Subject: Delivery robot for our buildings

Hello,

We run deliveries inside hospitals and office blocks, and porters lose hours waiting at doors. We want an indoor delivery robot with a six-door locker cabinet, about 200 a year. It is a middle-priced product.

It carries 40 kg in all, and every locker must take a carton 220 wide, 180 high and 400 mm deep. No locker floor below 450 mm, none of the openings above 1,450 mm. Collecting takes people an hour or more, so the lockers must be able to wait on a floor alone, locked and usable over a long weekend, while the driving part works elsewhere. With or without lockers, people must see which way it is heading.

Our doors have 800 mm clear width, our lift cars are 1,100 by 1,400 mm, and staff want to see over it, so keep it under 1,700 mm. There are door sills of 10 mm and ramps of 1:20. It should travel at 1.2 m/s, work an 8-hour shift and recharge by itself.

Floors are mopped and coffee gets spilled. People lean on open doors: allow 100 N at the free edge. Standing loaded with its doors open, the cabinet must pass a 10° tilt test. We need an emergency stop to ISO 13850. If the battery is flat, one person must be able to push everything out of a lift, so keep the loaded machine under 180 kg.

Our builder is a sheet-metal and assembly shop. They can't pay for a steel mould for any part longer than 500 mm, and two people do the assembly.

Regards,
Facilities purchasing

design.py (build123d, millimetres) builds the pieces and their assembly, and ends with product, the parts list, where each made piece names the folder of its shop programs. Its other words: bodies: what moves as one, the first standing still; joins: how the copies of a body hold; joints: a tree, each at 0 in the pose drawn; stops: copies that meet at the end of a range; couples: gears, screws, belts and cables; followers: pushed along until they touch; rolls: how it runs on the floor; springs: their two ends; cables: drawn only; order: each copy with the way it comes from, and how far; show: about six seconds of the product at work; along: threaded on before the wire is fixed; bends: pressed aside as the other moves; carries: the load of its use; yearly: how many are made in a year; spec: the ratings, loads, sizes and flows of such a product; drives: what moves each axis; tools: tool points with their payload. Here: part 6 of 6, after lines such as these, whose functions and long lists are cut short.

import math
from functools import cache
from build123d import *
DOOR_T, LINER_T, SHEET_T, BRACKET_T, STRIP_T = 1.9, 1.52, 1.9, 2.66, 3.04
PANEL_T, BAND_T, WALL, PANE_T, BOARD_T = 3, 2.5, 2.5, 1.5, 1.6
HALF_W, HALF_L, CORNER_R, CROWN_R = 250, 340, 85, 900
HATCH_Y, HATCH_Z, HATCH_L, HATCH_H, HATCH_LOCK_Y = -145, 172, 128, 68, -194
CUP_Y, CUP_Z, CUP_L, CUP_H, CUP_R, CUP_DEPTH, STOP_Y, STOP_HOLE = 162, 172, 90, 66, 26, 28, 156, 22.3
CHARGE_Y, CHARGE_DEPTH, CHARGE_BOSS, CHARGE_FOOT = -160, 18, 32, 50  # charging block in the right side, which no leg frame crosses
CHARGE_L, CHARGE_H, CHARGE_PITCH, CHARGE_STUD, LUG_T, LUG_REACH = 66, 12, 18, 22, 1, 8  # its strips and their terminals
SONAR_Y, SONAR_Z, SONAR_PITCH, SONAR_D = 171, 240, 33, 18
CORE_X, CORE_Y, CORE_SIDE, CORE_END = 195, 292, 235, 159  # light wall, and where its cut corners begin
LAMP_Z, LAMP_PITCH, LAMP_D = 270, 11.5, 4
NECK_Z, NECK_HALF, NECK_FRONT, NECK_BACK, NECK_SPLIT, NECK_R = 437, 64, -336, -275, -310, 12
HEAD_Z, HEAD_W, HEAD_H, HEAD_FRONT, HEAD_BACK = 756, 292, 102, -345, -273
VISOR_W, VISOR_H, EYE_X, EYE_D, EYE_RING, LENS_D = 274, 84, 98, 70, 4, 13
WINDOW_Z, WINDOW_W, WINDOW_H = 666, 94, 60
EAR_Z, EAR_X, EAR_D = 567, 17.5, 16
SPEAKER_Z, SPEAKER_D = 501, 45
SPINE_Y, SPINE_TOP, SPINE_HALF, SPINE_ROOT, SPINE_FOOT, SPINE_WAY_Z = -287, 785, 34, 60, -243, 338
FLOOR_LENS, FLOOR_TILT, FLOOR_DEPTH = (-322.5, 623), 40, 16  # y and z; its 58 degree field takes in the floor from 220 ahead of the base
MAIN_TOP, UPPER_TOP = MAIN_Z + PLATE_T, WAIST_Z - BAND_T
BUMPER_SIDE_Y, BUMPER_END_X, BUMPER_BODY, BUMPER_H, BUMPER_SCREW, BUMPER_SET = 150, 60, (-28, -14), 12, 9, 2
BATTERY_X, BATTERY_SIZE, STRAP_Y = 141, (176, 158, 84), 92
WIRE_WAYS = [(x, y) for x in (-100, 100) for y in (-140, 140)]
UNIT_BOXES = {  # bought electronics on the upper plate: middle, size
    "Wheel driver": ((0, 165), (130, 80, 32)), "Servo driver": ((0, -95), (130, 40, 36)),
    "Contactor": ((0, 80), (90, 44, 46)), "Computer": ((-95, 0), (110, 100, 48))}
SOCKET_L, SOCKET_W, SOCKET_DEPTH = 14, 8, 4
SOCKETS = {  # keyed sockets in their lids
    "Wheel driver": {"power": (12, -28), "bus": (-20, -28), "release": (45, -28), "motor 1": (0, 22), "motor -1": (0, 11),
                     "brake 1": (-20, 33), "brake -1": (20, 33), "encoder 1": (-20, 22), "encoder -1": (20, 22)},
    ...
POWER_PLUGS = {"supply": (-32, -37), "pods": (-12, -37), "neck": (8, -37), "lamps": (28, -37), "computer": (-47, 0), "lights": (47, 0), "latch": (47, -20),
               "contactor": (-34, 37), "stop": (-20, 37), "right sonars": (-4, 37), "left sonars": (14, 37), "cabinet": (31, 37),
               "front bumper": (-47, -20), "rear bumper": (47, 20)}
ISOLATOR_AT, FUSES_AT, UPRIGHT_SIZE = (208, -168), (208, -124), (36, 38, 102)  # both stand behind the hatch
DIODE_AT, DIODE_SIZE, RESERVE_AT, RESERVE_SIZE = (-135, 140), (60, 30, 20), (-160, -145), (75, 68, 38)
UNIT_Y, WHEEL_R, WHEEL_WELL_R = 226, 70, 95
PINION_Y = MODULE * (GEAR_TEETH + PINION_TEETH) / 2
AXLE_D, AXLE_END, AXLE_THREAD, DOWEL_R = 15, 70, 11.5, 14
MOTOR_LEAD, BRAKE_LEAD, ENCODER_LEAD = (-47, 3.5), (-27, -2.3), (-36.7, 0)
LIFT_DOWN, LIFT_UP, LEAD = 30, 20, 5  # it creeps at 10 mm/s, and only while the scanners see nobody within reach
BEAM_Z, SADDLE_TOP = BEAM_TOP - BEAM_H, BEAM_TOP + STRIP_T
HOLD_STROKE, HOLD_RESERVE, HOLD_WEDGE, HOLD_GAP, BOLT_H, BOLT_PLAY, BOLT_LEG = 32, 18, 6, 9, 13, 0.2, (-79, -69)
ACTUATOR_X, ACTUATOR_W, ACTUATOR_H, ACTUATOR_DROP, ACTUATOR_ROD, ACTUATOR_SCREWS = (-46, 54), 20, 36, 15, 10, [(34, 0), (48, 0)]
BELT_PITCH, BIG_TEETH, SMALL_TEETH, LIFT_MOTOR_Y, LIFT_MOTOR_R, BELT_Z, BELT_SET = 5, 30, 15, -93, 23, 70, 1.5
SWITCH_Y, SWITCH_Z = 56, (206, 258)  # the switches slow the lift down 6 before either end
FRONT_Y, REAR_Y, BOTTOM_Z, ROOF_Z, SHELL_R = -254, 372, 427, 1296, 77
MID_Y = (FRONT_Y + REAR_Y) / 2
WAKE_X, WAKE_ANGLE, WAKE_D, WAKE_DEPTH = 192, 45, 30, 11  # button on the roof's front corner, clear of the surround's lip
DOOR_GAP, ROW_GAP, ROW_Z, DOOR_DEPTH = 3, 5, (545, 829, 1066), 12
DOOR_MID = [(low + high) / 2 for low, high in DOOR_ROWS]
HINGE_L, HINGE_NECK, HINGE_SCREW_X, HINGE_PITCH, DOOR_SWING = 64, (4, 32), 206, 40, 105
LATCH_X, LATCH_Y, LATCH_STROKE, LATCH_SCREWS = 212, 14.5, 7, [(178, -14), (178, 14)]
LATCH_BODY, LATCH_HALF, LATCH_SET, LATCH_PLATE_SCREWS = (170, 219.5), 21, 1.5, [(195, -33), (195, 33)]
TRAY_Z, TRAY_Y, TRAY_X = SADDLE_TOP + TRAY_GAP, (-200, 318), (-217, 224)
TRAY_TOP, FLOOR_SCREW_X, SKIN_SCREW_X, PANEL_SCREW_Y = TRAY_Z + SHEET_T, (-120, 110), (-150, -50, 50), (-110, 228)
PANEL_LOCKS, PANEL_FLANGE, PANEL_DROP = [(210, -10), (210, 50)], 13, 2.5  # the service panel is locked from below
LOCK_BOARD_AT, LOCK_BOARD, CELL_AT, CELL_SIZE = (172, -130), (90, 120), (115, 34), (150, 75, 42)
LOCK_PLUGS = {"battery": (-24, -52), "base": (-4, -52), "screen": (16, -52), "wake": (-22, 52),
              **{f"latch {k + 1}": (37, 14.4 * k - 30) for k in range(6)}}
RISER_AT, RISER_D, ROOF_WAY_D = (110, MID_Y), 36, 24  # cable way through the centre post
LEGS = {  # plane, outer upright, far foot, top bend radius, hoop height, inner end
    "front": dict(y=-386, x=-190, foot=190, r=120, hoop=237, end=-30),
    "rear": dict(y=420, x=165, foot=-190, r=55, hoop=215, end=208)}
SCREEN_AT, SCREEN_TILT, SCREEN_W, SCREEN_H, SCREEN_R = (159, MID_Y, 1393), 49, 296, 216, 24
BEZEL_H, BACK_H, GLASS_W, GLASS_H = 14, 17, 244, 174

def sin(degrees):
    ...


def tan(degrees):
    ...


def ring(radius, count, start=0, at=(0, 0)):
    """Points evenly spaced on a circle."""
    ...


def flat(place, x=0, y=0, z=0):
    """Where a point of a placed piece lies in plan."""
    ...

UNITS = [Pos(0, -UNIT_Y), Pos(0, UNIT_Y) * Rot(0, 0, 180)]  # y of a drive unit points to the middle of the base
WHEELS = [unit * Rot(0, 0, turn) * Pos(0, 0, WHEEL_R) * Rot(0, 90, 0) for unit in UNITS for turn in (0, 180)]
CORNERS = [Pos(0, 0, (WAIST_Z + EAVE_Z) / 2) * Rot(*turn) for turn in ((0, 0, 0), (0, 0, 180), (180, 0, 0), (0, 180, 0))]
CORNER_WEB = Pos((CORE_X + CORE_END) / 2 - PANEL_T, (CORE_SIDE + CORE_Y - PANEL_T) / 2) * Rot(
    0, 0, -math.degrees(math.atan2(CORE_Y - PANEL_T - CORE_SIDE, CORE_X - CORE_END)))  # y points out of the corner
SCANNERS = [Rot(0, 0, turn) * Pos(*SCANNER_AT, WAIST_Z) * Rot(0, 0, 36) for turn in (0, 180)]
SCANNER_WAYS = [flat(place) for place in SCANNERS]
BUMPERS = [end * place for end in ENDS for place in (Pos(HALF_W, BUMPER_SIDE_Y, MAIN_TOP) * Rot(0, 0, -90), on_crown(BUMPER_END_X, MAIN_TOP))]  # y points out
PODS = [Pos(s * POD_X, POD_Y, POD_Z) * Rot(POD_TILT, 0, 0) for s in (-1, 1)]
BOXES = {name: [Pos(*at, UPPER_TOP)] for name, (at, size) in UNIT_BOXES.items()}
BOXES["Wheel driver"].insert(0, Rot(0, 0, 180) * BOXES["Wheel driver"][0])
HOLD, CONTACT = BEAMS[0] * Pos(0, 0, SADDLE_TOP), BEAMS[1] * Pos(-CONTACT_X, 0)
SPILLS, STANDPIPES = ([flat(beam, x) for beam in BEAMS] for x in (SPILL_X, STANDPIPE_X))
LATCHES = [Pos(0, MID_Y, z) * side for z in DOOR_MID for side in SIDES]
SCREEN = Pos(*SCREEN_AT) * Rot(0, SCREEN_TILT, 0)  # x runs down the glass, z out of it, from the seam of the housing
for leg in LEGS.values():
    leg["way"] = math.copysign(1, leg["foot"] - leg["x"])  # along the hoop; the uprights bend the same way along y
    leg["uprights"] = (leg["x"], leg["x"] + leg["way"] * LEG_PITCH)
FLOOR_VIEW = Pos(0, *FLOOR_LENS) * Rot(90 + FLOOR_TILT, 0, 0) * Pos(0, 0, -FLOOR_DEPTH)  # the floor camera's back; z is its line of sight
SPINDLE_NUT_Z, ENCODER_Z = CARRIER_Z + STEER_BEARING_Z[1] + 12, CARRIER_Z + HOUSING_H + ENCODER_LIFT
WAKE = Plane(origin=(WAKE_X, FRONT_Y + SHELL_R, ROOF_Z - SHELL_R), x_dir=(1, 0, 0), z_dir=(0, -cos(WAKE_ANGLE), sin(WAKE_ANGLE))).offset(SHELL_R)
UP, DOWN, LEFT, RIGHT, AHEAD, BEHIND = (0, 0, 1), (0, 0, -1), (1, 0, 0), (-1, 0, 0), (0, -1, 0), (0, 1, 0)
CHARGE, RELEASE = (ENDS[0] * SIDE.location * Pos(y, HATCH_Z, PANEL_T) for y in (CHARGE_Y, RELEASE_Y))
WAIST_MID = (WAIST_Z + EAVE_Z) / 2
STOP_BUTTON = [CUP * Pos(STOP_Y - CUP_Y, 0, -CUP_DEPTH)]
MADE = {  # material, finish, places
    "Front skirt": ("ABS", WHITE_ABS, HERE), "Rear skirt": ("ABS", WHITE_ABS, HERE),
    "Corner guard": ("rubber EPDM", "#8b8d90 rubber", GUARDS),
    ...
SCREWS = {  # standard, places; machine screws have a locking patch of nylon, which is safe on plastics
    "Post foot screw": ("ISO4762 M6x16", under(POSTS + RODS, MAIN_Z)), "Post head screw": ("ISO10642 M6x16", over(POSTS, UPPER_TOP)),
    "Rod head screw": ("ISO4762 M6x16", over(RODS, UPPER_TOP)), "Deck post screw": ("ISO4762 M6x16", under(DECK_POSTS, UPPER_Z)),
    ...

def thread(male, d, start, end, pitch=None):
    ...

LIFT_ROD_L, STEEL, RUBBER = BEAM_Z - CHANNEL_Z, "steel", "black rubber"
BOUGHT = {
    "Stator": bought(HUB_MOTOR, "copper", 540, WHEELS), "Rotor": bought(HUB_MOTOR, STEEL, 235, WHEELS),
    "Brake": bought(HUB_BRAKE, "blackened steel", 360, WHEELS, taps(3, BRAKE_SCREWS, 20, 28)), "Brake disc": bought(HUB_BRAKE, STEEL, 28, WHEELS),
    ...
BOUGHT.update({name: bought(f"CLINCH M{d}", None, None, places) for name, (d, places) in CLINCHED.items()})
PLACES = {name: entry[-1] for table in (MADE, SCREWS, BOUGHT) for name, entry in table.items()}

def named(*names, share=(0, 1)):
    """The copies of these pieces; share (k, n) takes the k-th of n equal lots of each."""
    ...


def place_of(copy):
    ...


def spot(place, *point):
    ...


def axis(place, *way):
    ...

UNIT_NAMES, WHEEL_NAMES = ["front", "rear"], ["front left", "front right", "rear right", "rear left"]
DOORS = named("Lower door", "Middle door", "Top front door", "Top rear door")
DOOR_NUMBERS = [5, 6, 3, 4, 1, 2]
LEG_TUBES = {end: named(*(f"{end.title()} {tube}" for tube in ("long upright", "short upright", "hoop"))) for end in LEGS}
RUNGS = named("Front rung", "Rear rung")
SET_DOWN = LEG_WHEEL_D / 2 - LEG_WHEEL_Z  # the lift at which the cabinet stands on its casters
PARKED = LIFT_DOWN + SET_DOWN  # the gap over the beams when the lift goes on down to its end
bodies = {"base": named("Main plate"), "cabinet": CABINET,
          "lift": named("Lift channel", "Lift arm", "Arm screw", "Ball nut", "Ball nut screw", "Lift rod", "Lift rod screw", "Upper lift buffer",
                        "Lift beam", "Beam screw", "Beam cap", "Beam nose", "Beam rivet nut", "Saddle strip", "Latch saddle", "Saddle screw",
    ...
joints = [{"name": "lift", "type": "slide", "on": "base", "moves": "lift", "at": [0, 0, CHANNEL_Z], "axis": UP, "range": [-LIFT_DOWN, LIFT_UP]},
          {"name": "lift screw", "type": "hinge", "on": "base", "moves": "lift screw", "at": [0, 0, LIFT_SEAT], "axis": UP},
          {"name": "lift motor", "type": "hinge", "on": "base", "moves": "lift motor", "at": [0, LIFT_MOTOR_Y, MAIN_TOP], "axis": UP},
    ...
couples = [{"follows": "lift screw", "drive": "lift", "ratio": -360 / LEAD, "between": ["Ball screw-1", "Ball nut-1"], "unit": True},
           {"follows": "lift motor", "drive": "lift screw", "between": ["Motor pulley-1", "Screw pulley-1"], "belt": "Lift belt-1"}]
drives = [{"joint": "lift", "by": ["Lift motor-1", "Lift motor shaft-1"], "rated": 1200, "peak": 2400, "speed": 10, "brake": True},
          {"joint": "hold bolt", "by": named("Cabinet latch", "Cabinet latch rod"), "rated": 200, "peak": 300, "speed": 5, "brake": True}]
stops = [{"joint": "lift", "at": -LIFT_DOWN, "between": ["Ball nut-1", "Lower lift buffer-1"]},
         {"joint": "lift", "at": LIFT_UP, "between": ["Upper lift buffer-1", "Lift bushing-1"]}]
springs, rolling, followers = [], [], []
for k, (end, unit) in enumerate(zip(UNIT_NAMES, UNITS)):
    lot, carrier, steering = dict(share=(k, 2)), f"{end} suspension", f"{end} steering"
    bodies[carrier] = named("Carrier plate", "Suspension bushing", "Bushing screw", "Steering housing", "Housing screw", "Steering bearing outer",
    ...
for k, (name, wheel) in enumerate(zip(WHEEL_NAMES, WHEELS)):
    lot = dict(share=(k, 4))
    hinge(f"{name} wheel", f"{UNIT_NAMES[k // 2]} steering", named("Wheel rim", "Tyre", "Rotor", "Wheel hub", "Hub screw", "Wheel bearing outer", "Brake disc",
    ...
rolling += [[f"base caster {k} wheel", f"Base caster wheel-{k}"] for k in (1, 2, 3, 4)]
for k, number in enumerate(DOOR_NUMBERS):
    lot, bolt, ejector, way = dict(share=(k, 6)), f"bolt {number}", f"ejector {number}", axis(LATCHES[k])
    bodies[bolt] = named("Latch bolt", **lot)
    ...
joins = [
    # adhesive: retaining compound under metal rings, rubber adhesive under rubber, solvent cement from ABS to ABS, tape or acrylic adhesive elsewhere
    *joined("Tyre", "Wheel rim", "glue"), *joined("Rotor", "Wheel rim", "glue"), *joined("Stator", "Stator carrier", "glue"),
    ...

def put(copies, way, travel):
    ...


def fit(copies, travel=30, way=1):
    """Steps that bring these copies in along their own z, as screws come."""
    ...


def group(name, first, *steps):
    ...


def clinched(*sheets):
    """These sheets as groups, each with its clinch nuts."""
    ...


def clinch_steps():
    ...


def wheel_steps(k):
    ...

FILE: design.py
def unit_steps(k):
    lot, side = dict(share=(k, 2)), axis(UNITS[k], *LEFT)
    rings = lambda n: [f"Steering bearing {ring}-{2 * k + n}" for ring in ("inner", "outer")]
    wheels = [step for w in (2 * k, 2 * k + 1) for out in [axis(WHEELS[w])] for step in (
        put([f"@stator {w + 1}"], out, 80), put([f"Stator spacer-{w + 1}"], out, 60), put([f"@wheel {w + 1}"], out, 60), put([f"Axle nut-{w + 1}"], out, 20))]
    return [
        *wheel_steps(2 * k), *wheel_steps(2 * k + 1),
        group(f"carrier {k + 1}", named("Steering housing", **lot), put(rings(1), DOWN, 20), put(named("Steering spacer", **lot), UP, 50), put(rings(2), UP, 30),
              put(named("Carrier plate", **lot), DOWN, 20), *fit(named("Housing screw", **lot), 60), *fit(named("Stop screw", **lot)),
              put(named("Suspension bushing", **lot), UP, 80), *fit(named("Bushing screw", **lot)), put(named("Steering motor", "Steering motor shaft", **lot), UP, 40),
              *fit(named("Steering motor screw", **lot)), put(named("Steering pinion", **lot), DOWN, 30), put(named("Pinion set screw", **lot), side, 12)),
        group(f"wheel pair {k + 1}", named("Wheel fork", **lot), put(named("Carrier dowel", **lot), side, 40), put(named("Wheel axle", **lot), side, 100), *wheels),
        group(f"drive unit {k + 1}", named("Steering spindle", **lot), put(named("Fork dowel", **lot), DOWN, 20), put(named("Steering gear", **lot), UP, 100),
              *fit(named("Stop dog", **lot), 100), put([f"@carrier {k + 1}"], UP, 140), put(named("Spindle nut", **lot), UP, 50),
              *fit(named("Encoder standoff", **lot), 50), put(named("Steering encoder ring", **lot), UP, 40), put(named("Steering encoder", **lot), UP, 40),
              *fit(named("Encoder screw", **lot), 40), put(named("Bump spring", **lot), UP, 100),
              put([f"@wheel pair {k + 1}"], DOWN, 40), *fit(named("Fork screw", **lot), 130),
              put(named("Suspension rod", **lot), DOWN, 100), put(named("Droop buffer", **lot), DOWN, 20))]


def leg_steps(k, end):
    (long, short, hoop), along, inward = LEG_TUBES[end], (LEGS[end]["way"], 0, 0), (0, LEGS[end]["way"], 0)
    plugs, feet = named("Tube plug"), named("Leg caster stem", "Leg caster fork", "Leg caster wheel", share=(k, 2))
    return group(f"{end} legs", [long], put(RUNGS[1:] + named("Low bar") if k else RUNGS[:1], along, 30), put([hoop], along, 30), put([short], along, 20),
                 *[put(named("Rear rail"), along, 20)] * k,
                 put(plugs[2 * k:2 * k + 2], DOWN, 40), put(plugs[4 + 2 * k:6 + 2 * k], inward, 40), put(feet[::2], DOWN, 40), put(feet[1::2], DOWN, 40))


def divider_steps(k, name):
    return group(name.lower(), clinched(*named(name)), put(named("Door buffer")[k::2], LEFT, 20),
                 *(put([f"Door ejector-{n}", f"Ejector pin-{n}"], LEFT, 40) for n in range(k + 1, 7, 2)), *fit(named("Ejector nut")[k::2], 40),
                 put(named("Shelf")[k::2], (AHEAD, BEHIND)[k], 20), *fit(named("Rivet")[20 + 4 * k:24 + 4 * k], 20))


def latch_steps(k):
    lot = dict(share=(k, 6))
    return group(f"latch {DOOR_NUMBERS[k]}", named("Latch plate", **lot), put(named("Latch", "Latch bolt", **lot), axis(LATCHES[k], *BEHIND), 20),
                 *fit(named("Latch screw", **lot)))


def door_steps(k):
    lot = dict(share=(k, 6))
    return group(f"door {DOOR_NUMBERS[k]}", [DOORS[k]], put(named("Striker", **lot), RIGHT, 50),
                 *(put([f"Hinge {half}-{2 * k + n}" for half in ("wing", "leaf")], RIGHT, 50) for n in (1, 2)))


order = [
    *clinch_steps(), *unit_steps(0), *unit_steps(1),
    group("lift screw", named("Lift block"), *(put([f"Lift bearing {ring}-{n}" for ring in ("inner", "outer")], UP, 30) for n in (1, 2)),
          put(named("Bearing cap"), UP, 20), *fit(named("Cap screw")), put(named("Lift stop"), UP, 20), put(named("Lower lift buffer"), UP, 20),
          put(named("Ball screw", "Ball nut"), UP, 130), put(named("Ball screw lock nut"), DOWN, 40)),
    group("limit switches", named("Switch bracket"), *fit(named("Limit switch"))),
    group("upper plate", clinched("Upper plate-1"), *fit(named("Wire way grommet")[:4] + named("Cable grommet")[:2] + named("Scanner grommet"), 15, -1),
          put(named("Lift bushing"), DOWN, 80), *fit(named("Guide screw")),
          # the lift's frame is screwed together on its rods while these stand in their bushings
          put(named("Lift rod"), DOWN, 130), put(named("Upper lift buffer"), DOWN, 30), put(named("Lift arm"), DOWN, 20), *fit(named("Lift rod screw")),
          put(named("Lift channel"), LEFT, 430), *fit(named("Arm screw"), 70), put(["@lift screw"], DOWN, 90), *fit(named("Ball nut screw"), 20),
          put(named("Deck post"), UP, 20),
          *fit(named("Deck post screw")), put(named("Panel hanger"), DOWN, 20), *fit(named("Hanger screw"), 160)),
    {"put": named("Main plate")},
    *(put(named("Base caster stem", "Base caster fork", "Base caster wheel", share=(k, 4)), DOWN, 30) for k in range(4)), *fit(named("Caster nut")),
    put(named("Skirt mount"), DOWN, 20), put(clinched(*named("Skirt stay")), DOWN, 20), *fit(named("Stay screw"), 20), *fit(named("Skirt spacer"), 20),
    put(named("Lift motor", "Lift motor shaft"), UP, 40), *fit(named("Lift motor screw")),
    put(named("Battery"), UP, 20), put(named("Battery strap"), UP, 100), *fit(named("Strap screw")[:4], 100),
    put(["@limit switches"], BEHIND, 20), *fit(named("Switch bracket screw"), 30), put(named("Isolator", "Fuse box", "Charge guard", "Reserve battery", "Bumper switch"), UP, 20),
    *fit(named("Isolator screw", "Module screw", "Bumper switch screw"), 120),
    group("charging block", named("Charging block"), put(named("Charging strip"), RIGHT, 10), *fit(named("Strip screw"), 20), put(named("Ring terminal"), LEFT, 20),
          *fit(named("Terminal washer"), 20), *fit(named("Terminal screw"), 25)),
    group("charging port", named("Charging bracket"), put(["@charging block"], RIGHT, 20), *fit(named("Charging block screw"))),
    put(["@charging port"], UP, 20), *fit(named("Charging bracket screw"), 120),
    # the suspension's rods are screwed down while their bushings hold them
    put(named("Chassis post"), UP, 20), put(["@drive unit 1", "@drive unit 2"], UP, 400), *fit(named("Post foot screw"), 20),
    put(named("Suspension spring"), UP, 100), put(named("Spring guide"), UP, 100),
    put(["@upper plate"], UP, 260), *fit(named("Post head screw", "Rod head screw")), *fit(named("Block screw"), 20),
    group("belt drive", named("Screw pulley"), put(named("Motor pulley"), UP, 20), {"put": named("Lift belt"), "in_place": "wound"}),
    put(["@belt drive"], DOWN, 40), *fit(named("Pulley set screw"), 14),
    *(step for k in (1, 2) for step in (
        group(f"band {k}", [f"Sensor band-{k}"], *fit([f"Side sonar-{n}" for n in ((1, 4), (2, 3))[k - 1]], 20, -1)), put([f"@band {k}"], UP, 180))),
    group("lower band", named("Lower band"), put(named("Charge lamps"), BEHIND, 20)), put(["@lower band"], UP, 130),
    put(clinched(*named("Waist corner")), UP, 20), put(named("Laser scanner"), UP, 20),
    *({"put": [copy], "path": [[0, 0, 12], axis(corner * CORNER_WEB, 0, -30, 0), [0, 0, 120]]} for copy, corner in zip(named("Corner foot screw"), CORNERS)),
    *fit(named("Scanner screw"), 200),
    group("spine", named("Neck spine"), *fit(named("Cable grommet")[2:], 15, -1)), put(["@spine"], UP, 120),
    put(named("Wheel driver", "Servo driver", "Contactor", "Computer"), UP, 120), *fit(named("Box screw", "Spine screw"), 120),
    *fit(named("Standoff")[:4], 120), put(named("Power board"), UP, 120), *fit(named("Board screw")[:4], 120),
    *(step for k, name in enumerate(["Side diffuser-1", "End diffuser-1", "Side diffuser-2", "End diffuser-2"]) for out in [axis(place_of(name))] for step in (
        group(f"light {k + 1}", [name], put([f"Light strip-{k + 1}"], [-v for v in out], 10)), put([f"@light {k + 1}"], out, 70))),
    *fit(named("Diffuser screw"), 70), put(named("Upper band"), UP, 480), *fit(named("Corner head screw"), 70),
    *(step for k, (name, out) in enumerate((("Front skirt", AHEAD), ("Rear skirt", BEHIND))) for step in (
        group(name.lower(), named(name), *(put([copy], axis(place_of(copy), *LEFT), 40) for copy in named("Corner guard", share=(k, 2)))),
        put([f"@{name.lower()}"], out, 560))), *fit(named("Skirt screw")),
    *(step for k, out in ((1, AHEAD), (2, BEHIND)) for step in (
        group(f"end panel {k}", [f"End panel-{k}"], *fit([f"Oblong cover-{k}"], 20, -1)), put([f"@end panel {k}"], out, 130))),
    group("left panel", named("Left panel"), put(clinched("Hatch frame-1"), RIGHT, 20), put(named("Stop cup") + named("Panel rib")[:2], RIGHT, 20),
          put(named("Stop button"), LEFT, 50), put(named("Stop contacts"), RIGHT, 20),
          put(named("Hatch"), LEFT, 20), put(named("Hatch screw"), LEFT, 20)),
    group("right panel", named("Right panel"), put(named("Panel rib")[2:], LEFT, 20), put(named("Release key switch"), RIGHT, 50),
          put(named("Release switch nut"), LEFT, 40)),
    put(["@left panel"], LEFT, 90), put(["@right panel"], RIGHT, 50), *fit(named("Side panel screw"), 20),
    group("deck", named("Deck cover"), *fit(named("Pod sensor"))), put(["@deck"], UP, 470), put(named("Deck gasket"), UP, 30),
    *(group(f"trough {k + 1}", named("Beam trough", **lot), put([f"Trough end-{2 * k + 1}"], LEFT, 10), put([f"Trough end-{2 * k + 2}"], RIGHT, 10),
            put(named("Rod wiper", **lot), UP, 60), put(named("Cable standpipe", "Drain grommet", **lot), DOWN, 30)) for k in (0, 1) for lot in [dict(share=(k, 2))]),
    group("deck plate", named("Deck plate"), put(["@trough 1", "@trough 2"], UP, 50), put(named("Drain tube"), DOWN, 20)),
    put(["@deck plate"], UP, 310), *fit(named("Deck plate screw")),
    *(step for k in (0, 1) for lot in [dict(share=(k, 2))] for step in (
        group(f"beam {k + 1}", named("Lift beam", **lot), *fit(named("Beam cap", "Beam nose", **lot), 20),
              *fit([nut for nut in named("Beam rivet nut") if (place_of(nut).position.Y > 0) == k], 20)),
        put([f"@beam {k + 1}"], UP, 30), *fit(named("Beam screw", **lot), 80))),
    group("cabinet latch", named("Latch saddle"), put(named("Cabinet latch", "Cabinet latch rod"), DOWN, 20), *fit(named("Cabinet latch screw")),
          put(named("Cabinet latch bolt"), UP, 30), *fit(named("Latch rod screw"))),
    put(["@cabinet latch", *named("Saddle strip")], UP, 50), *fit(named("Saddle screw")), put(named("Bolt guide", "Contact block"), UP, 20),
    *fit(named("Bolt guide screw", "Contact block screw"), 40),
    group("floor camera", named("Camera bracket"), *fit(named("Floor camera"), 10), *fit(named("Floor camera screw"), 12)),
    put(["@floor camera"], AHEAD, 20), *fit(named("Camera bracket screw"), 60),
    put(named("Depth camera", "Head camera"), AHEAD, 50), *fit(named("Camera screw"), 20), put(named("Neck back"), BEHIND, 50), *fit(named("Neck back screw"), 20),
    group("face", named("Neck front"), put(named("Eye display", "Floor window", "Neck sonar", "Speaker"), BEHIND, 50), put(named("Visor", "Camera window", "Speaker grille"), AHEAD, 10),
          put(named("Eye ring"), AHEAD, 10)),
    put(["@face"], AHEAD, 50), *fit(named("Neck seam screw"), 80),
    divider_steps(0, "Front divider"), divider_steps(1, "Rear divider"), *(steps(k) for steps in (latch_steps, door_steps) for k in range(6)),
    leg_steps(0, "front"), leg_steps(1, "rear"),
    group("carcass", named("Locker floor"), *fit(named("Wire way grommet")[4:] + named("Floor plug"), 15, -1),
          put(["@front divider"], AHEAD, 30), put(["@rear divider"], BEHIND, 30), *fit(named("Rivet")[16:20], 20),
          put(named("Liner"), UP, 800), *fit(named("Rivet")[:16], 20), put(["Roof grommet-2"], UP, 10)),
    group("bezel", named("Screen bezel"), *fit(named("Touch computer"), 40)),
    group("screen", named("Screen stand"), *fit(named("Screen back"), 20), *fit(named("Screen mount screw"), 40), *fit(named("Screen mount nut"), 10),
          put(["@bezel"], axis(SCREEN), 30),
          *fit(named("Screen seam screw"), 30)),
    group("shell", named("Cabinet shell"), put(["Roof grommet-1"], UP, 10), *fit(named("Wake button"), 20)),
    group("service panel", clinched("Service panel-1"), *fit(named("Service panel screw"), 12)),
    group("cabinet", clinched("Cabinet tray-1"), put(named("Leg bracket", "Tray grommet"), UP, 110), put(named("Keeper rib"), UP, 110),
          put(named("Cabinet keeper", "Keel spacer"), DOWN, 30), *fit(named("Keeper screw", "Keel spacer screw"), 110),
          put(named("Rubber pad", "Locating pin", "Contact plate"), DOWN, 20), *fit(named("Pad screw", "Pin screw", "Contact plate screw"), 110),
          put(["@shell"], LEFT, 480), *fit(named("Shell screw"), 30), put(named("Guide peg"), DOWN, 20), *fit(named("Guide peg screw"), 110),
          put(named("Docking keel"), DOWN, 20), *fit(named("Keel screw")),
          put(["@front legs"], AHEAD, 260), put(["@rear legs"], BEHIND, 200),
          *({"put": [copy], "path": [axis(place_of(copy), 0, 0, 24), [0, 0, 110]]} for copy in named("Leg bolt")),  # the tray is still open
          put(named("Cabinet battery"), UP, 110), put(named("Cell strap"), UP, 110), *fit(named("Strap screw")[4:], 110), *fit(named("Standoff")[4:], 110),
          put(named("Lock board"), UP, 110), *fit(named("Board screw")[4:], 110),
          put(["@carcass"], RIGHT, 480), *fit(named("Floor screw")),
          put(["@screen"], UP, 20), *fit(named("Stand screw"), 40),  # its plug goes down through both roof grommets, which now stand in line
          put(named("Back surround"), RIGHT, 40), *fit(named("Surround screw")),
          put(named("Door surround"), LEFT, 70), {"put": ["@service panel"], "path": [[0, 0, -PANEL_DROP], [60, 0, 0]]}, *fit(named("Panel lock"), 15),
          *(put([f"@latch {number}"], axis(place, *AHEAD), 45) for number, place in zip(DOOR_NUMBERS, LATCHES)), *fit(named("Latch plate screw")),
          *({**put([f"@door {number}"], LEFT, 60), "aside": {f"Latch bolt-{k + 1}": axis(LATCHES[k], 0, 0, LATCH_STROKE)}} for k, number in enumerate(DOOR_NUMBERS)),
          *fit(named("Hinge screw")),  # driven from the front, with the door open
          put(named("Back panel"), RIGHT, 40), *fit(named("Back rivet"), 20)),
    {"put": ["@cabinet"], "path": [[0, 0, PARKED], [-600, 0, 0]], "aside": {copy: [-HOLD_STROKE, 0, 0] for copy in bodies["hold bolt"]}},  # the base drives in from the door side
]


# ---------------------------------------------------------------- cables
def lead(d, *route, finish=RUBBER):
    """A cable along a line of corners, each bent to 3.2 diameters; a body's name in the route carries the corners after it."""
    body, corners, through = "base", [], []
    for item in route:
        if isinstance(item, str):
            body = item
        else:
            corners.append((body, Vector(*item)))
    ways = [(b - a).normalized() for (_, a), (_, b) in zip(corners, corners[1:])]
    marks = [(*corners[0], ways[0])]
    for (body, at), before, after in zip(corners[1:], ways, ways[1:]):
        reach = 3.2 * d * tan(before.get_angle(after) / 2)
        marks += [(body, at - before * reach, before), (body, at + after * reach, after)][:1 + (reach > 0.1)]
    for body, at, way in [*marks, (*corners[-1], ways[-1])]:
        through.append([body, [round(v, 2) for v in at], [round(v, 4) for v in way]])
    return {"d": d, "finish": finish, "through": through}


def level(z, *spots):
    """Corners at one height, above or below these points."""
    return [(at[0], at[1], z) for at in spots]


def arch(start, end, z, *between):
    """Up or down from start to z, across, and on to end."""
    return [start, *level(z, start, *between, end), end]


def lid(name, socket, x=0, copy=0):
    """The floor of a socket in one of the boxes."""
    u, v = SOCKETS[name][socket]
    return spot(BOXES[name][copy], u + x, v, UNIT_BOXES[name][1][2] - SOCKET_DEPTH)


def riser(way, angle, low, high, r=11):
    """Up through one of the wire ways of the upper plate, at its own place in the bundle."""
    at = ring(r, 1, angle, WIRE_WAYS[way])[0]
    return [(*at, low), (*at, high)]


def pole(plug, x, y):
    return [plug[0] + x, plug[1] + y, plug[2]]


def onto(end, z):
    return [*level(z, end), end]


POWER = {name: spot(PLACES["Power board"][0], x, y, BOARD_T + 5) for name, (x, y) in POWER_PLUGS.items()}
LOCK = {name: spot(PLACES["Lock board"][0], x, y, BOARD_T + 5) for name, (x, y) in LOCK_PLUGS.items()}
FRONT_RIGHT, REAR_RIGHT, FRONT_LEFT, REAR_LEFT = range(4)
RED, BLUE, ORANGE = "#b02418 rubber", "#2a4f9e rubber", "#e07a18 rubber"
CORES, DIODE_TOP, CELL_TOP = ((1, RED), (-1, RUBBER)), MAIN_TOP + DIODE_SIZE[2], TRAY_TOP + CELL_SIZE[2]
BATTERY_TOP, STRIP_X, STRIP_Y, SONAR_X = MAIN_TOP + BATTERY_SIZE[2], CORE_X - PANEL_T - 1.4, CORE_Y - PANEL_T - 1.4, HALF_W - PANEL_T - 12

UPRIGHT_TOP, UPRIGHT_BACK, RESERVE_TOP = MAIN_TOP + UPRIGHT_SIZE[2], FUSES_AT[0] - UPRIGHT_SIZE[0] / 2, MAIN_TOP + RESERVE_SIZE[2]
RELEASE_BACK, FLOOR_SOCKET = spot(RELEASE, 0, 0, -32), spot(FLOOR_VIEW, -40, 0, FLOOR_DEPTH / 2)
RELEASE_WAY = [(-42, RESERVE_AT[1] + 25), (-42, 96), (150, 96), (150, STOP_Y - 10), flat(STOP_BUTTON[0], -10, 0, -38)]  # between the packs to the stop button

# Rails
#   25.6 V, 80 A   two LiFePO4 packs in parallel, on 10 mm2 through the isolator and its 80 A fuse to the fuse box; 84 A with every axis at its peak
#   25.6 V, 30 A   twice, and 25 A once: from their own fuses on 4 mm2, each through a pole of the contactor, to the wheel drivers (15 A an axis
#                  at peak) and the servo driver (8 A an axis)
#   25.6 V, 7.5 A  from its own fuse on 0.75 mm2 to the power board: computer, scanners, light strips, contactor coil, cabinet latch
#   25.6 V, 1 A    a switch and a self-resetting fuse on the power board feed the cabinet's charger, only while the cabinet is seated and latched
#   25.6 V, 3 A    the reserve battery, kept full from its own fuse: through the stop button and the key switch it lifts the four wheel brakes for 40 minutes
#   29.2 V, 8 A    from the dock to the strips, and through the charge guard's diode and fuse to the packs: the strips are dead off the dock
#   5 V, 1 A       converter on the power board: its controller, sonars, pod sensors, charge lamps
#   5 V, 3 A       the computer's USB: cameras and eyes, through the hub in the head camera
#   12.8 V, 3 A    cabinet battery, fused on the lock board: one latch at a time, and the touch computer. That is switched on by the base or the
#                  wake button and holds itself on for a visit, so a parked cabinet draws 4 mA and lasts two months
# Drives and inputs
#   wheel motors, their encoders and brakes: wheel driver of their unit, down the steering spindle, with plugs in the fork's slot
#   steering motors, steering encoders, lift motor with encoder and brake, both limit switches: servo driver
#   drivers and the packs' gauges: CAN from the computer; scanners: computer; sonars, pod sensors, lamps and lock board: RS-485, through the power board
#   contactor, first channel: its coil lies in series with a contact of the stop button and the four bumper switches; the controller can only open this loop
#   contactor, second channel: another contact of the stop button and the field outputs of both scanners, whose fields reach past the leg frames by the
#     way to stop. When either channel opens, the drivers lose their power and the brakes fall in
#   key switch: in series with the stop button's third contact to the wheel drivers' release inputs, which work with the contactor open and block the
#     motors; the robot is then pushed, cabinet and all, and the stop button sets the brakes again
#   cabinet latch and its potentiometer: an H-bridge on the power board, which runs it both ways and limits it to 0.5 A; it stays locked without power
#   the leads of cabinet latch and contact block slide in the troughs' standpipes, and have their slack under them
#   door latches and their switches: lock board, up the centre post; a wire from each release lever ends behind the locked service panel
# Cables that run as a pair are single cores; the others hold both leads, or more.
cables = [
    *(lead(d, *route, finish=finish) for s, finish in CORES for d, route in (
        (7, [(x * (BATTERY_X - BATTERY_SIZE[0] / 2), 70, 130 + 4 * s) for x in (-1, 1)]),
        (7, level(130 + 4 * s, (166, -BATTERY_SIZE[1] / 2), (166, ISOLATOR_AT[1]), (UPRIGHT_BACK, ISOLATOR_AT[1]))),
        (7, arch(pole([*ISOLATOR_AT, UPRIGHT_TOP], 4 * s, -2), pole([*FUSES_AT, UPRIGHT_TOP], 4 * s, 2), 219)),
        *((4, [(UPRIGHT_BACK, -132, z), *((x, WIRE_WAYS[FRONT_LEFT][1], at) for at in (z, 336)), *onto(lid("Contactor", f"in {k}", 2.1 * s), 336)])
          for k in range(3) for n in [2 * k + (s > 0)] for x, z in [(WIRE_WAYS[FRONT_LEFT][0] + 4.2 * (n - 2.5), 147 + 4.5 * n)]),
        (4, arch(lid("Contactor", "rear", 2.1 * s), lid("Wheel driver", "power", 2.1 * s, 1), 330)),
        (4, arch(lid("Contactor", "front", 2.1 * s), lid("Wheel driver", "power", -2.1 * s), 335)),
        (4, arch(lid("Contactor", "servo", 2.1 * s), lid("Servo driver", "power", 2.1 * s), 330)),
        (3, [spot(CHARGE, LUG_REACH, s * CHARGE_PITCH / 2, -10), *level(HATCH_Z + s * CHARGE_PITCH / 2, (-200, -CHARGE_Y - LUG_REACH)),
             *onto(pole([*DIODE_AT, DIODE_TOP], 3 * s - 22, 0), HATCH_Z + s * CHARGE_PITCH / 2)]),
        (3, arch(pole([*DIODE_AT, DIODE_TOP], 3 * s + 22, -10), (DIODE_AT[0] + 3 * s + 22, 60, BATTERY_TOP), 195)))),
    lead(4, (UPRIGHT_BACK, -137, 176), *riser(FRONT_LEFT, 50, 176, 322), *onto(POWER["supply"], 322), finish=RED),
    lead(2.5, *arch(lid("Contactor", "coil"), POWER["contactor"], 331)), lead(3.5, *arch(POWER["computer"], lid("Computer", "power"), 339)),
    lead(3, *arch(lid("Computer", "servo"), lid("Servo driver", "bus"), 339), finish=BLUE),
    lead(3, *arch(lid("Servo driver", "bus out"), lid("Wheel driver", "bus"), 319), finish=BLUE),
    lead(3, *arch(lid("Computer", "wheels"), lid("Wheel driver", "bus", copy=1), 338), finish=BLUE),
    lead(3, *((x * (BATTERY_X - BATTERY_SIZE[0] / 2), 70, 146) for x in (-1, 1)), finish=BLUE),
    lead(3, (-100, -60, BATTERY_TOP), (-100, -60, 195), *riser(FRONT_RIGHT, 90, 195, 334), *onto(lid("Computer", "gauge"), 334), finish=BLUE),
    lead(2.5, *level(141, (UPRIGHT_BACK, -126), (-60, -126)), *onto(pole([*RESERVE_AT, RESERVE_TOP], 28, 19), 141), finish=RED),
    lead(3, *onto(pole([*RESERVE_AT, RESERVE_TOP], 10, 25), CUP_Z - 10)[::-1], *level(CUP_Z - 10, *RELEASE_WAY), finish=RED),
    lead(3, *level(CUP_Z - 6, RELEASE_BACK, (-185, RELEASE_BACK[1]), (-185, RELEASE_WAY[0][1]), *RELEASE_WAY), finish=RED),
    *(lead(3, pole(RELEASE_BACK, 0, 10 * k - 5), (-150, RELEASE_BACK[1] + 10 * k - 5, HATCH_Z), *riser(FRONT_RIGHT, 225 - 90 * k, HATCH_Z, top),
           *onto(lid("Wheel driver", "release", copy=k), top), finish=RED) for k, top in enumerate((315, 326))),
    *(lead(2.5, spot(STOP_BUTTON[0], 0, 6 * s, -38), (140, STOP_Y, CUP_Z + 6 * s), *riser(REAR_LEFT, 10 * s - 10, CUP_Z + 6 * s, 316 + 1.5 * s),
           *onto(pole(POWER["stop"], 2 * s, 0), 316 + 1.5 * s), finish=finish) for s, finish in ((1, RED), (-1, ORANGE))),
    lead(3, spot(STOP_BUTTON[0], 0, 0, -38), (150, STOP_Y, CUP_Z), *riser(REAR_LEFT, 110, CUP_Z, 331), *onto(lid("Contactor", "stop"), 331), finish=ORANGE),
    lead(5, (0, LIFT_MOTOR_Y, MAIN_TOP + 140), (0, LIFT_MOTOR_Y, 252), *riser(FRONT_RIGHT, 0, 252, 330), *onto(lid("Servo driver", "lift"), 330), finish=ORANGE),
    *(lead(2.5, (0, SWITCH_Y + BRACKET_T + 16, z), (0, 86, z), *riser(REAR_RIGHT, angle, z, top), (-48, 70, top), *onto(lid("Servo driver", f"switch {k}"), top))
      for k, (z, angle, top) in enumerate(zip(SWITCH_Z, (0, -50), (327, 324.5)))),
    lead(3, POWER["latch"], *level(308, POWER["latch"]), "lift", *level(308, STANDPIPES[0]), *level(400, STANDPIPES[0], flat(HOLD, ACTUATOR_X[1]))),
    lead(4, POWER["cabinet"], *level(308, POWER["cabinet"]), "lift", *level(308, STANDPIPES[1]), *level(400, STANDPIPES[1]), *onto((*flat(CONTACT), SADDLE_TOP), 400)),
    lead(2.5, (0, 19 - HALF_L, LAMP_Z - 4), (0, 19 - HALF_L, 256), (40, -215, 256), *riser(FRONT_LEFT, 230, 256, 312), *onto(POWER["lamps"], 312)),
    *(lead(2.5, spot(pod, 0, 0, -12), spot(pod, 0, 0, -61), (x, -200, 339), *onto(POWER["pods"], 339)) for pod, x in zip(PODS, (-85, 105))),
    *(lead(1.8, *arch(pole(POWER["lights"], 0, 1.25 * s), (172, 3 * s, WAIST_MID), 322), (STRIP_X, 3 * s, WAIST_MID), finish=finish) for s, finish in CORES),
    *(lead(1.8, *level(WAIST_MID + 2 * s, (u * STRIP_X, v * 100), (u * 180, v * 100), (u * 180, v * 225), (u * 145, v * 277), (u * 100, v * 277), (u * 100, v * STRIP_Y)),
           finish=finish) for u, v in ((1, 1), (1, -1), (-1, 1)) for s, finish in CORES),
    lead(4, lid("Computer", "head"), *level(SPINE_WAY_Z, lid("Computer", "head"), (-40, -150), (-40, -235), (5, -257), (5, -302)), (5, -302, 400), (54, -300, 445),
         (54, -300, 740), (17, -300, 740), finish=BLUE),
    lead(2.5, lid("Computer", "speaker"), *level(SPINE_WAY_Z - 5, lid("Computer", "speaker"), (-48, -244), (0, -264), (0, -298)), (0, -298, SPEAKER_Z), (0, NECK_FRONT + WALL + 22, SPEAKER_Z)),
    lead(2.5, POWER["neck"], *level(SPINE_WAY_Z + 1, POWER["neck"], (60, -235), (-5, -266), (-5, -304)), (-5, -304, 440), (-20, -304, 470), (-20, -304, EAR_Z), (-20, NECK_FRONT + WALL + 12, EAR_Z)),
    lead(3, (0, -305, HEAD_Z - 24), (0, -305, WINDOW_Z + 22), finish=BLUE),
    lead(3, *((x, FLOOR_SOCKET[1], z) for x, z in ((-17, 740), (-54, 740), (-54, FLOOR_SOCKET[2]))), FLOOR_SOCKET, finish=BLUE),
    *(lead(2.5, *level(HEAD_Z + 16, (s * 17, -322), (s * EYE_X, -322), (s * EYE_X, HEAD_FRONT + 12))) for s in (-1, 1)),
    lead(4, "cabinet", *arch((*flat(CONTACT, 2.5), TRAY_Z), (CELL_AT[0] - 60, CELL_AT[1] - 20, CELL_TOP), 512), finish=RED),
    lead(3, "cabinet", *arch((*flat(CONTACT, -2.5), TRAY_Z), LOCK["base"], 497), finish=BLUE),
    lead(3.5, "cabinet", *arch((CELL_AT[0] + 50, CELL_AT[1] - 20, CELL_TOP), LOCK["battery"], 528), finish=RED),
    lead(5, "cabinet", LOCK["screen"], *level(524, LOCK["screen"], RISER_AT), spot(SCREEN, 0, 0, (RISER_AT[0] - SCREEN_AT[0]) / sin(SCREEN_TILT)),
         spot(SCREEN, 0, 0, BEZEL_H - PANE_T - 21), finish=BLUE),
    *(lead(1.4, "cabinet", *(spot(WAKE.location, x, 0.8 * s, -8) for x in (0.1 - WAKE_D / 2, way[0] - WAKE_X)),
           *level(ROOF_Z - 10, (way[0], FRONT_Y + SHELL_R - 25), way), *level(531, way), *onto(pole(LOCK["wake"], 1.25 * s, 0), 531), finish=finish)
      for s, finish in CORES for way in [(RISER_AT[0] + 0.8 * s, RISER_AT[1] - 3.5)]),
]
for k, (end, unit) in enumerate(zip(UNIT_NAMES, UNITS)):
    s, local = 1 - 2 * k, lambda *points: [spot(unit, *point) for point in points]
    for side, top in ((1, 320), (-1, 326)):
        motor_z, y = WHEEL_R - MOTOR_LEAD[0], side * MOTOR_LEAD[1]
        cables.append(lead(4.5, *arch(lid("Wheel driver", f"motor {side}", copy=k), spot(unit, 0, y, UPPER_TOP), top), f"{end} steering",
                           *local((0, y, 239), (0, y, motor_z), (side * 25, y, motor_z)), finish=ORANGE))
        for socket, d, (down, across), reach, high in (("brake", 2, BRAKE_LEAD, 20, 312), ("encoder", 2.2, ENCODER_LEAD, 43, 315)):
            x, y, z = side * 4.6, side * across, WHEEL_R - down
            cables.append(lead(d, *arch(lid("Wheel driver", f"{socket} {side}", copy=k), spot(unit, x, y, UPPER_TOP), high), f"{end} steering",
                               *local((x, y, 239), (x, y, z), (side * reach, y, z))))
    motor_way, encoder_way = ((FRONT_LEFT, FRONT_RIGHT), (REAR_RIGHT, REAR_LEFT))[k]
    cables += [
        lead(4, f"{end} suspension", *local((21, PINION_Y, 235), (40, PINION_Y, 235)), "base", *riser(motor_way, 130 + 180 * k - 40 * k, 215, 328 + 10 * k),
             *onto(lid("Servo driver", f"{end} motor"), 328 + 10 * k), finish=ORANGE),
        lead(3, f"{end} suspension", *local(*level(ENCODER_Z + 10, *(ring(r, 1, 120)[0] for r in (23, 55)))), "base", *riser(encoder_way, 270 - 70 * k, 215, 323 + 4 * k),
             *onto(lid("Servo driver", f"{end} encoder"), 323 + 4 * k)),
        lead(4, spot(SCANNERS[k], 0, 0, 0), *level(244, SCANNER_WAYS[k], (s * 160, -s * 180)), *riser((FRONT_LEFT, REAR_RIGHT)[k], 310 - 180 * k, 244, 339),
             *onto(lid("Computer", f"scanner {k}"), 339), finish=BLUE),
        lead(2.5, spot(SCANNERS[k], -4, 0, 0), *level(240, flat(SCANNERS[k], -4), (s * 152, -s * 184)), *riser((FRONT_LEFT, REAR_RIGHT)[k], 270 - 185 * k, 240, 332),
             *onto(lid("Contactor", f"field {k}"), 332), finish=ORANGE),
        lead(2.5, *level(SONAR_Z + 6, (s * SONAR_X, 10 - SONAR_Y), (s * 204, 10 - SONAR_Y), (s * 204, SONAR_Y - 10), (s * SONAR_X, SONAR_Y - 10))),
        lead(2.5, (s * SONAR_X, SONAR_Y, SONAR_Z - 6), (s * 190, SONAR_Y, SONAR_Z - 6), *riser((REAR_LEFT, REAR_RIGHT)[k], 60 + 130 * k, SONAR_Z - 6, 311 + 22 * k),
             *onto(POWER[("left sonars", "right sonars")[k]], 311 + 22 * k))]
    side_switch, end_switch = BUMPERS[2 * k:2 * k + 2]
    middle, reach, z = sum(BUMPER_BODY) / 2, BUMPER_SCREW + 5, BUMPER_H / 2
    cables += [
        lead(2, spot(end_switch, reach, middle, z), *level(MAIN_TOP + z, (-s * 188, -s * 303), (-s * 233, -s * 250)), spot(side_switch, -reach, middle, z)),
        lead(2, *(spot(side_switch, 0, y, z) for y in (BUMPER_BODY[0], -37)), spot(side_switch, 0, -37, 143 - MAIN_TOP),
             *riser((FRONT_RIGHT, REAR_LEFT)[k], 180 + 110 * k, 143, 331 - 11 * k), *onto(POWER[f"{end} bumper"], 331 - 11 * k))]

for k, latch in enumerate(LATCHES):
    angle, mid, plug = (30 + 55 * (k // 2)) * (1 if k % 2 else -1), DOOR_MID[k // 2], LOCK[f"latch {DOOR_NUMBERS[k]}"]
    (at, pull), tie = (ring(r, 1, angle, RISER_AT)[0] for r in (11, 7)), (205, MID_Y + 10 * k - 25)
    cables += [
        lead(3, "cabinet", plug, *level(500 + 4 * k, plug, at), (*at, mid), (LATCH_BODY[0], at[1], mid)),
        lead(1, "cabinet", (LATCH_BODY[0], pull[1], mid - 12), (*pull, mid - 12), *level(534, pull, tie), *level(TRAY_Z + 27, tie, (TRAY_X[1] - SHEET_T, tie[1])), finish=STEEL)]

product = {
    "name": "Indoor delivery robot with a six-door locker cabinet",
    "yearly": 200,
    "pieces": {
        **{name: {"folder": name.lower().replace(" ", "_"), "material": material, "finish": finish} for name, (material, finish, places) in MADE.items()},
        **{name: {"bought": standard} for name, (standard, places) in SCREWS.items()},
        **{name: entry for name, (entry, places) in BOUGHT.items()}},
    "bodies": bodies, "joins": joins, "joints": joints, "stops": stops, "couples": couples, "followers": followers, "springs": springs,
    "drives": drives, "cables": cables, "order": order,
    "bends": [[copy, "Upper plate-1"] for copy in named("Bump spring")],
    "rolls": {"along": AHEAD, "wheels": rolling},
    "tools": [{"on": "Locker floor-1", "at": [0, MID_Y, ROW_Z[0]], "payload_kg": 40}],
    "carries": [{"on": named("Shelf", "Locker floor"), "newtons": 400}],
    "show": [{"move": {"lift": LIFT_UP}, "seconds": 0.5}, {"move": {"front steering": 90, "rear steering": 90}, "seconds": 0.6},
             {"move": {"front steering": 0, "rear steering": 0}, "seconds": 0.6}, {"move": {"roll": 700}, "seconds": 1.4},
             {"move": {"bolt 1": LATCH_STROKE, "bolt 4": LATCH_STROKE}, "seconds": 0.2}, {"move": {"door 1": DOOR_SWING, "door 4": DOOR_SWING}, "seconds": 0.8},
             {"move": {"door 1": 0, "door 4": 0}, "seconds": 0.7}, {"move": {"bolt 1": 0, "bolt 4": 0}, "seconds": 0.2},
             {"move": {"lift": SET_DOWN}, "seconds": 0.5}, {"move": {"hold bolt": HOLD_STROKE}, "seconds": 0.2},
             {"move": {"lift": -LIFT_DOWN, "cabinet": PARKED}, "seconds": 0.5}],
    "spec": {"grams": 110000, "volts": 25.6, "watts": 90, "run_hours": 8},
}
product["pieces"]["Steering spindle"]["threads"] = [thread(True, 25, (0, 0, SPINDLE_NUT_Z), (0, 0, ENCODER_Z), 1.5)]
product["pieces"]["Wheel axle"]["threads"] = [thread(True, AXLE_D, (0, 0, s * AXLE_END), (0, 0, s * (AXLE_END - AXLE_THREAD)), 1) for s in (-1, 1)]
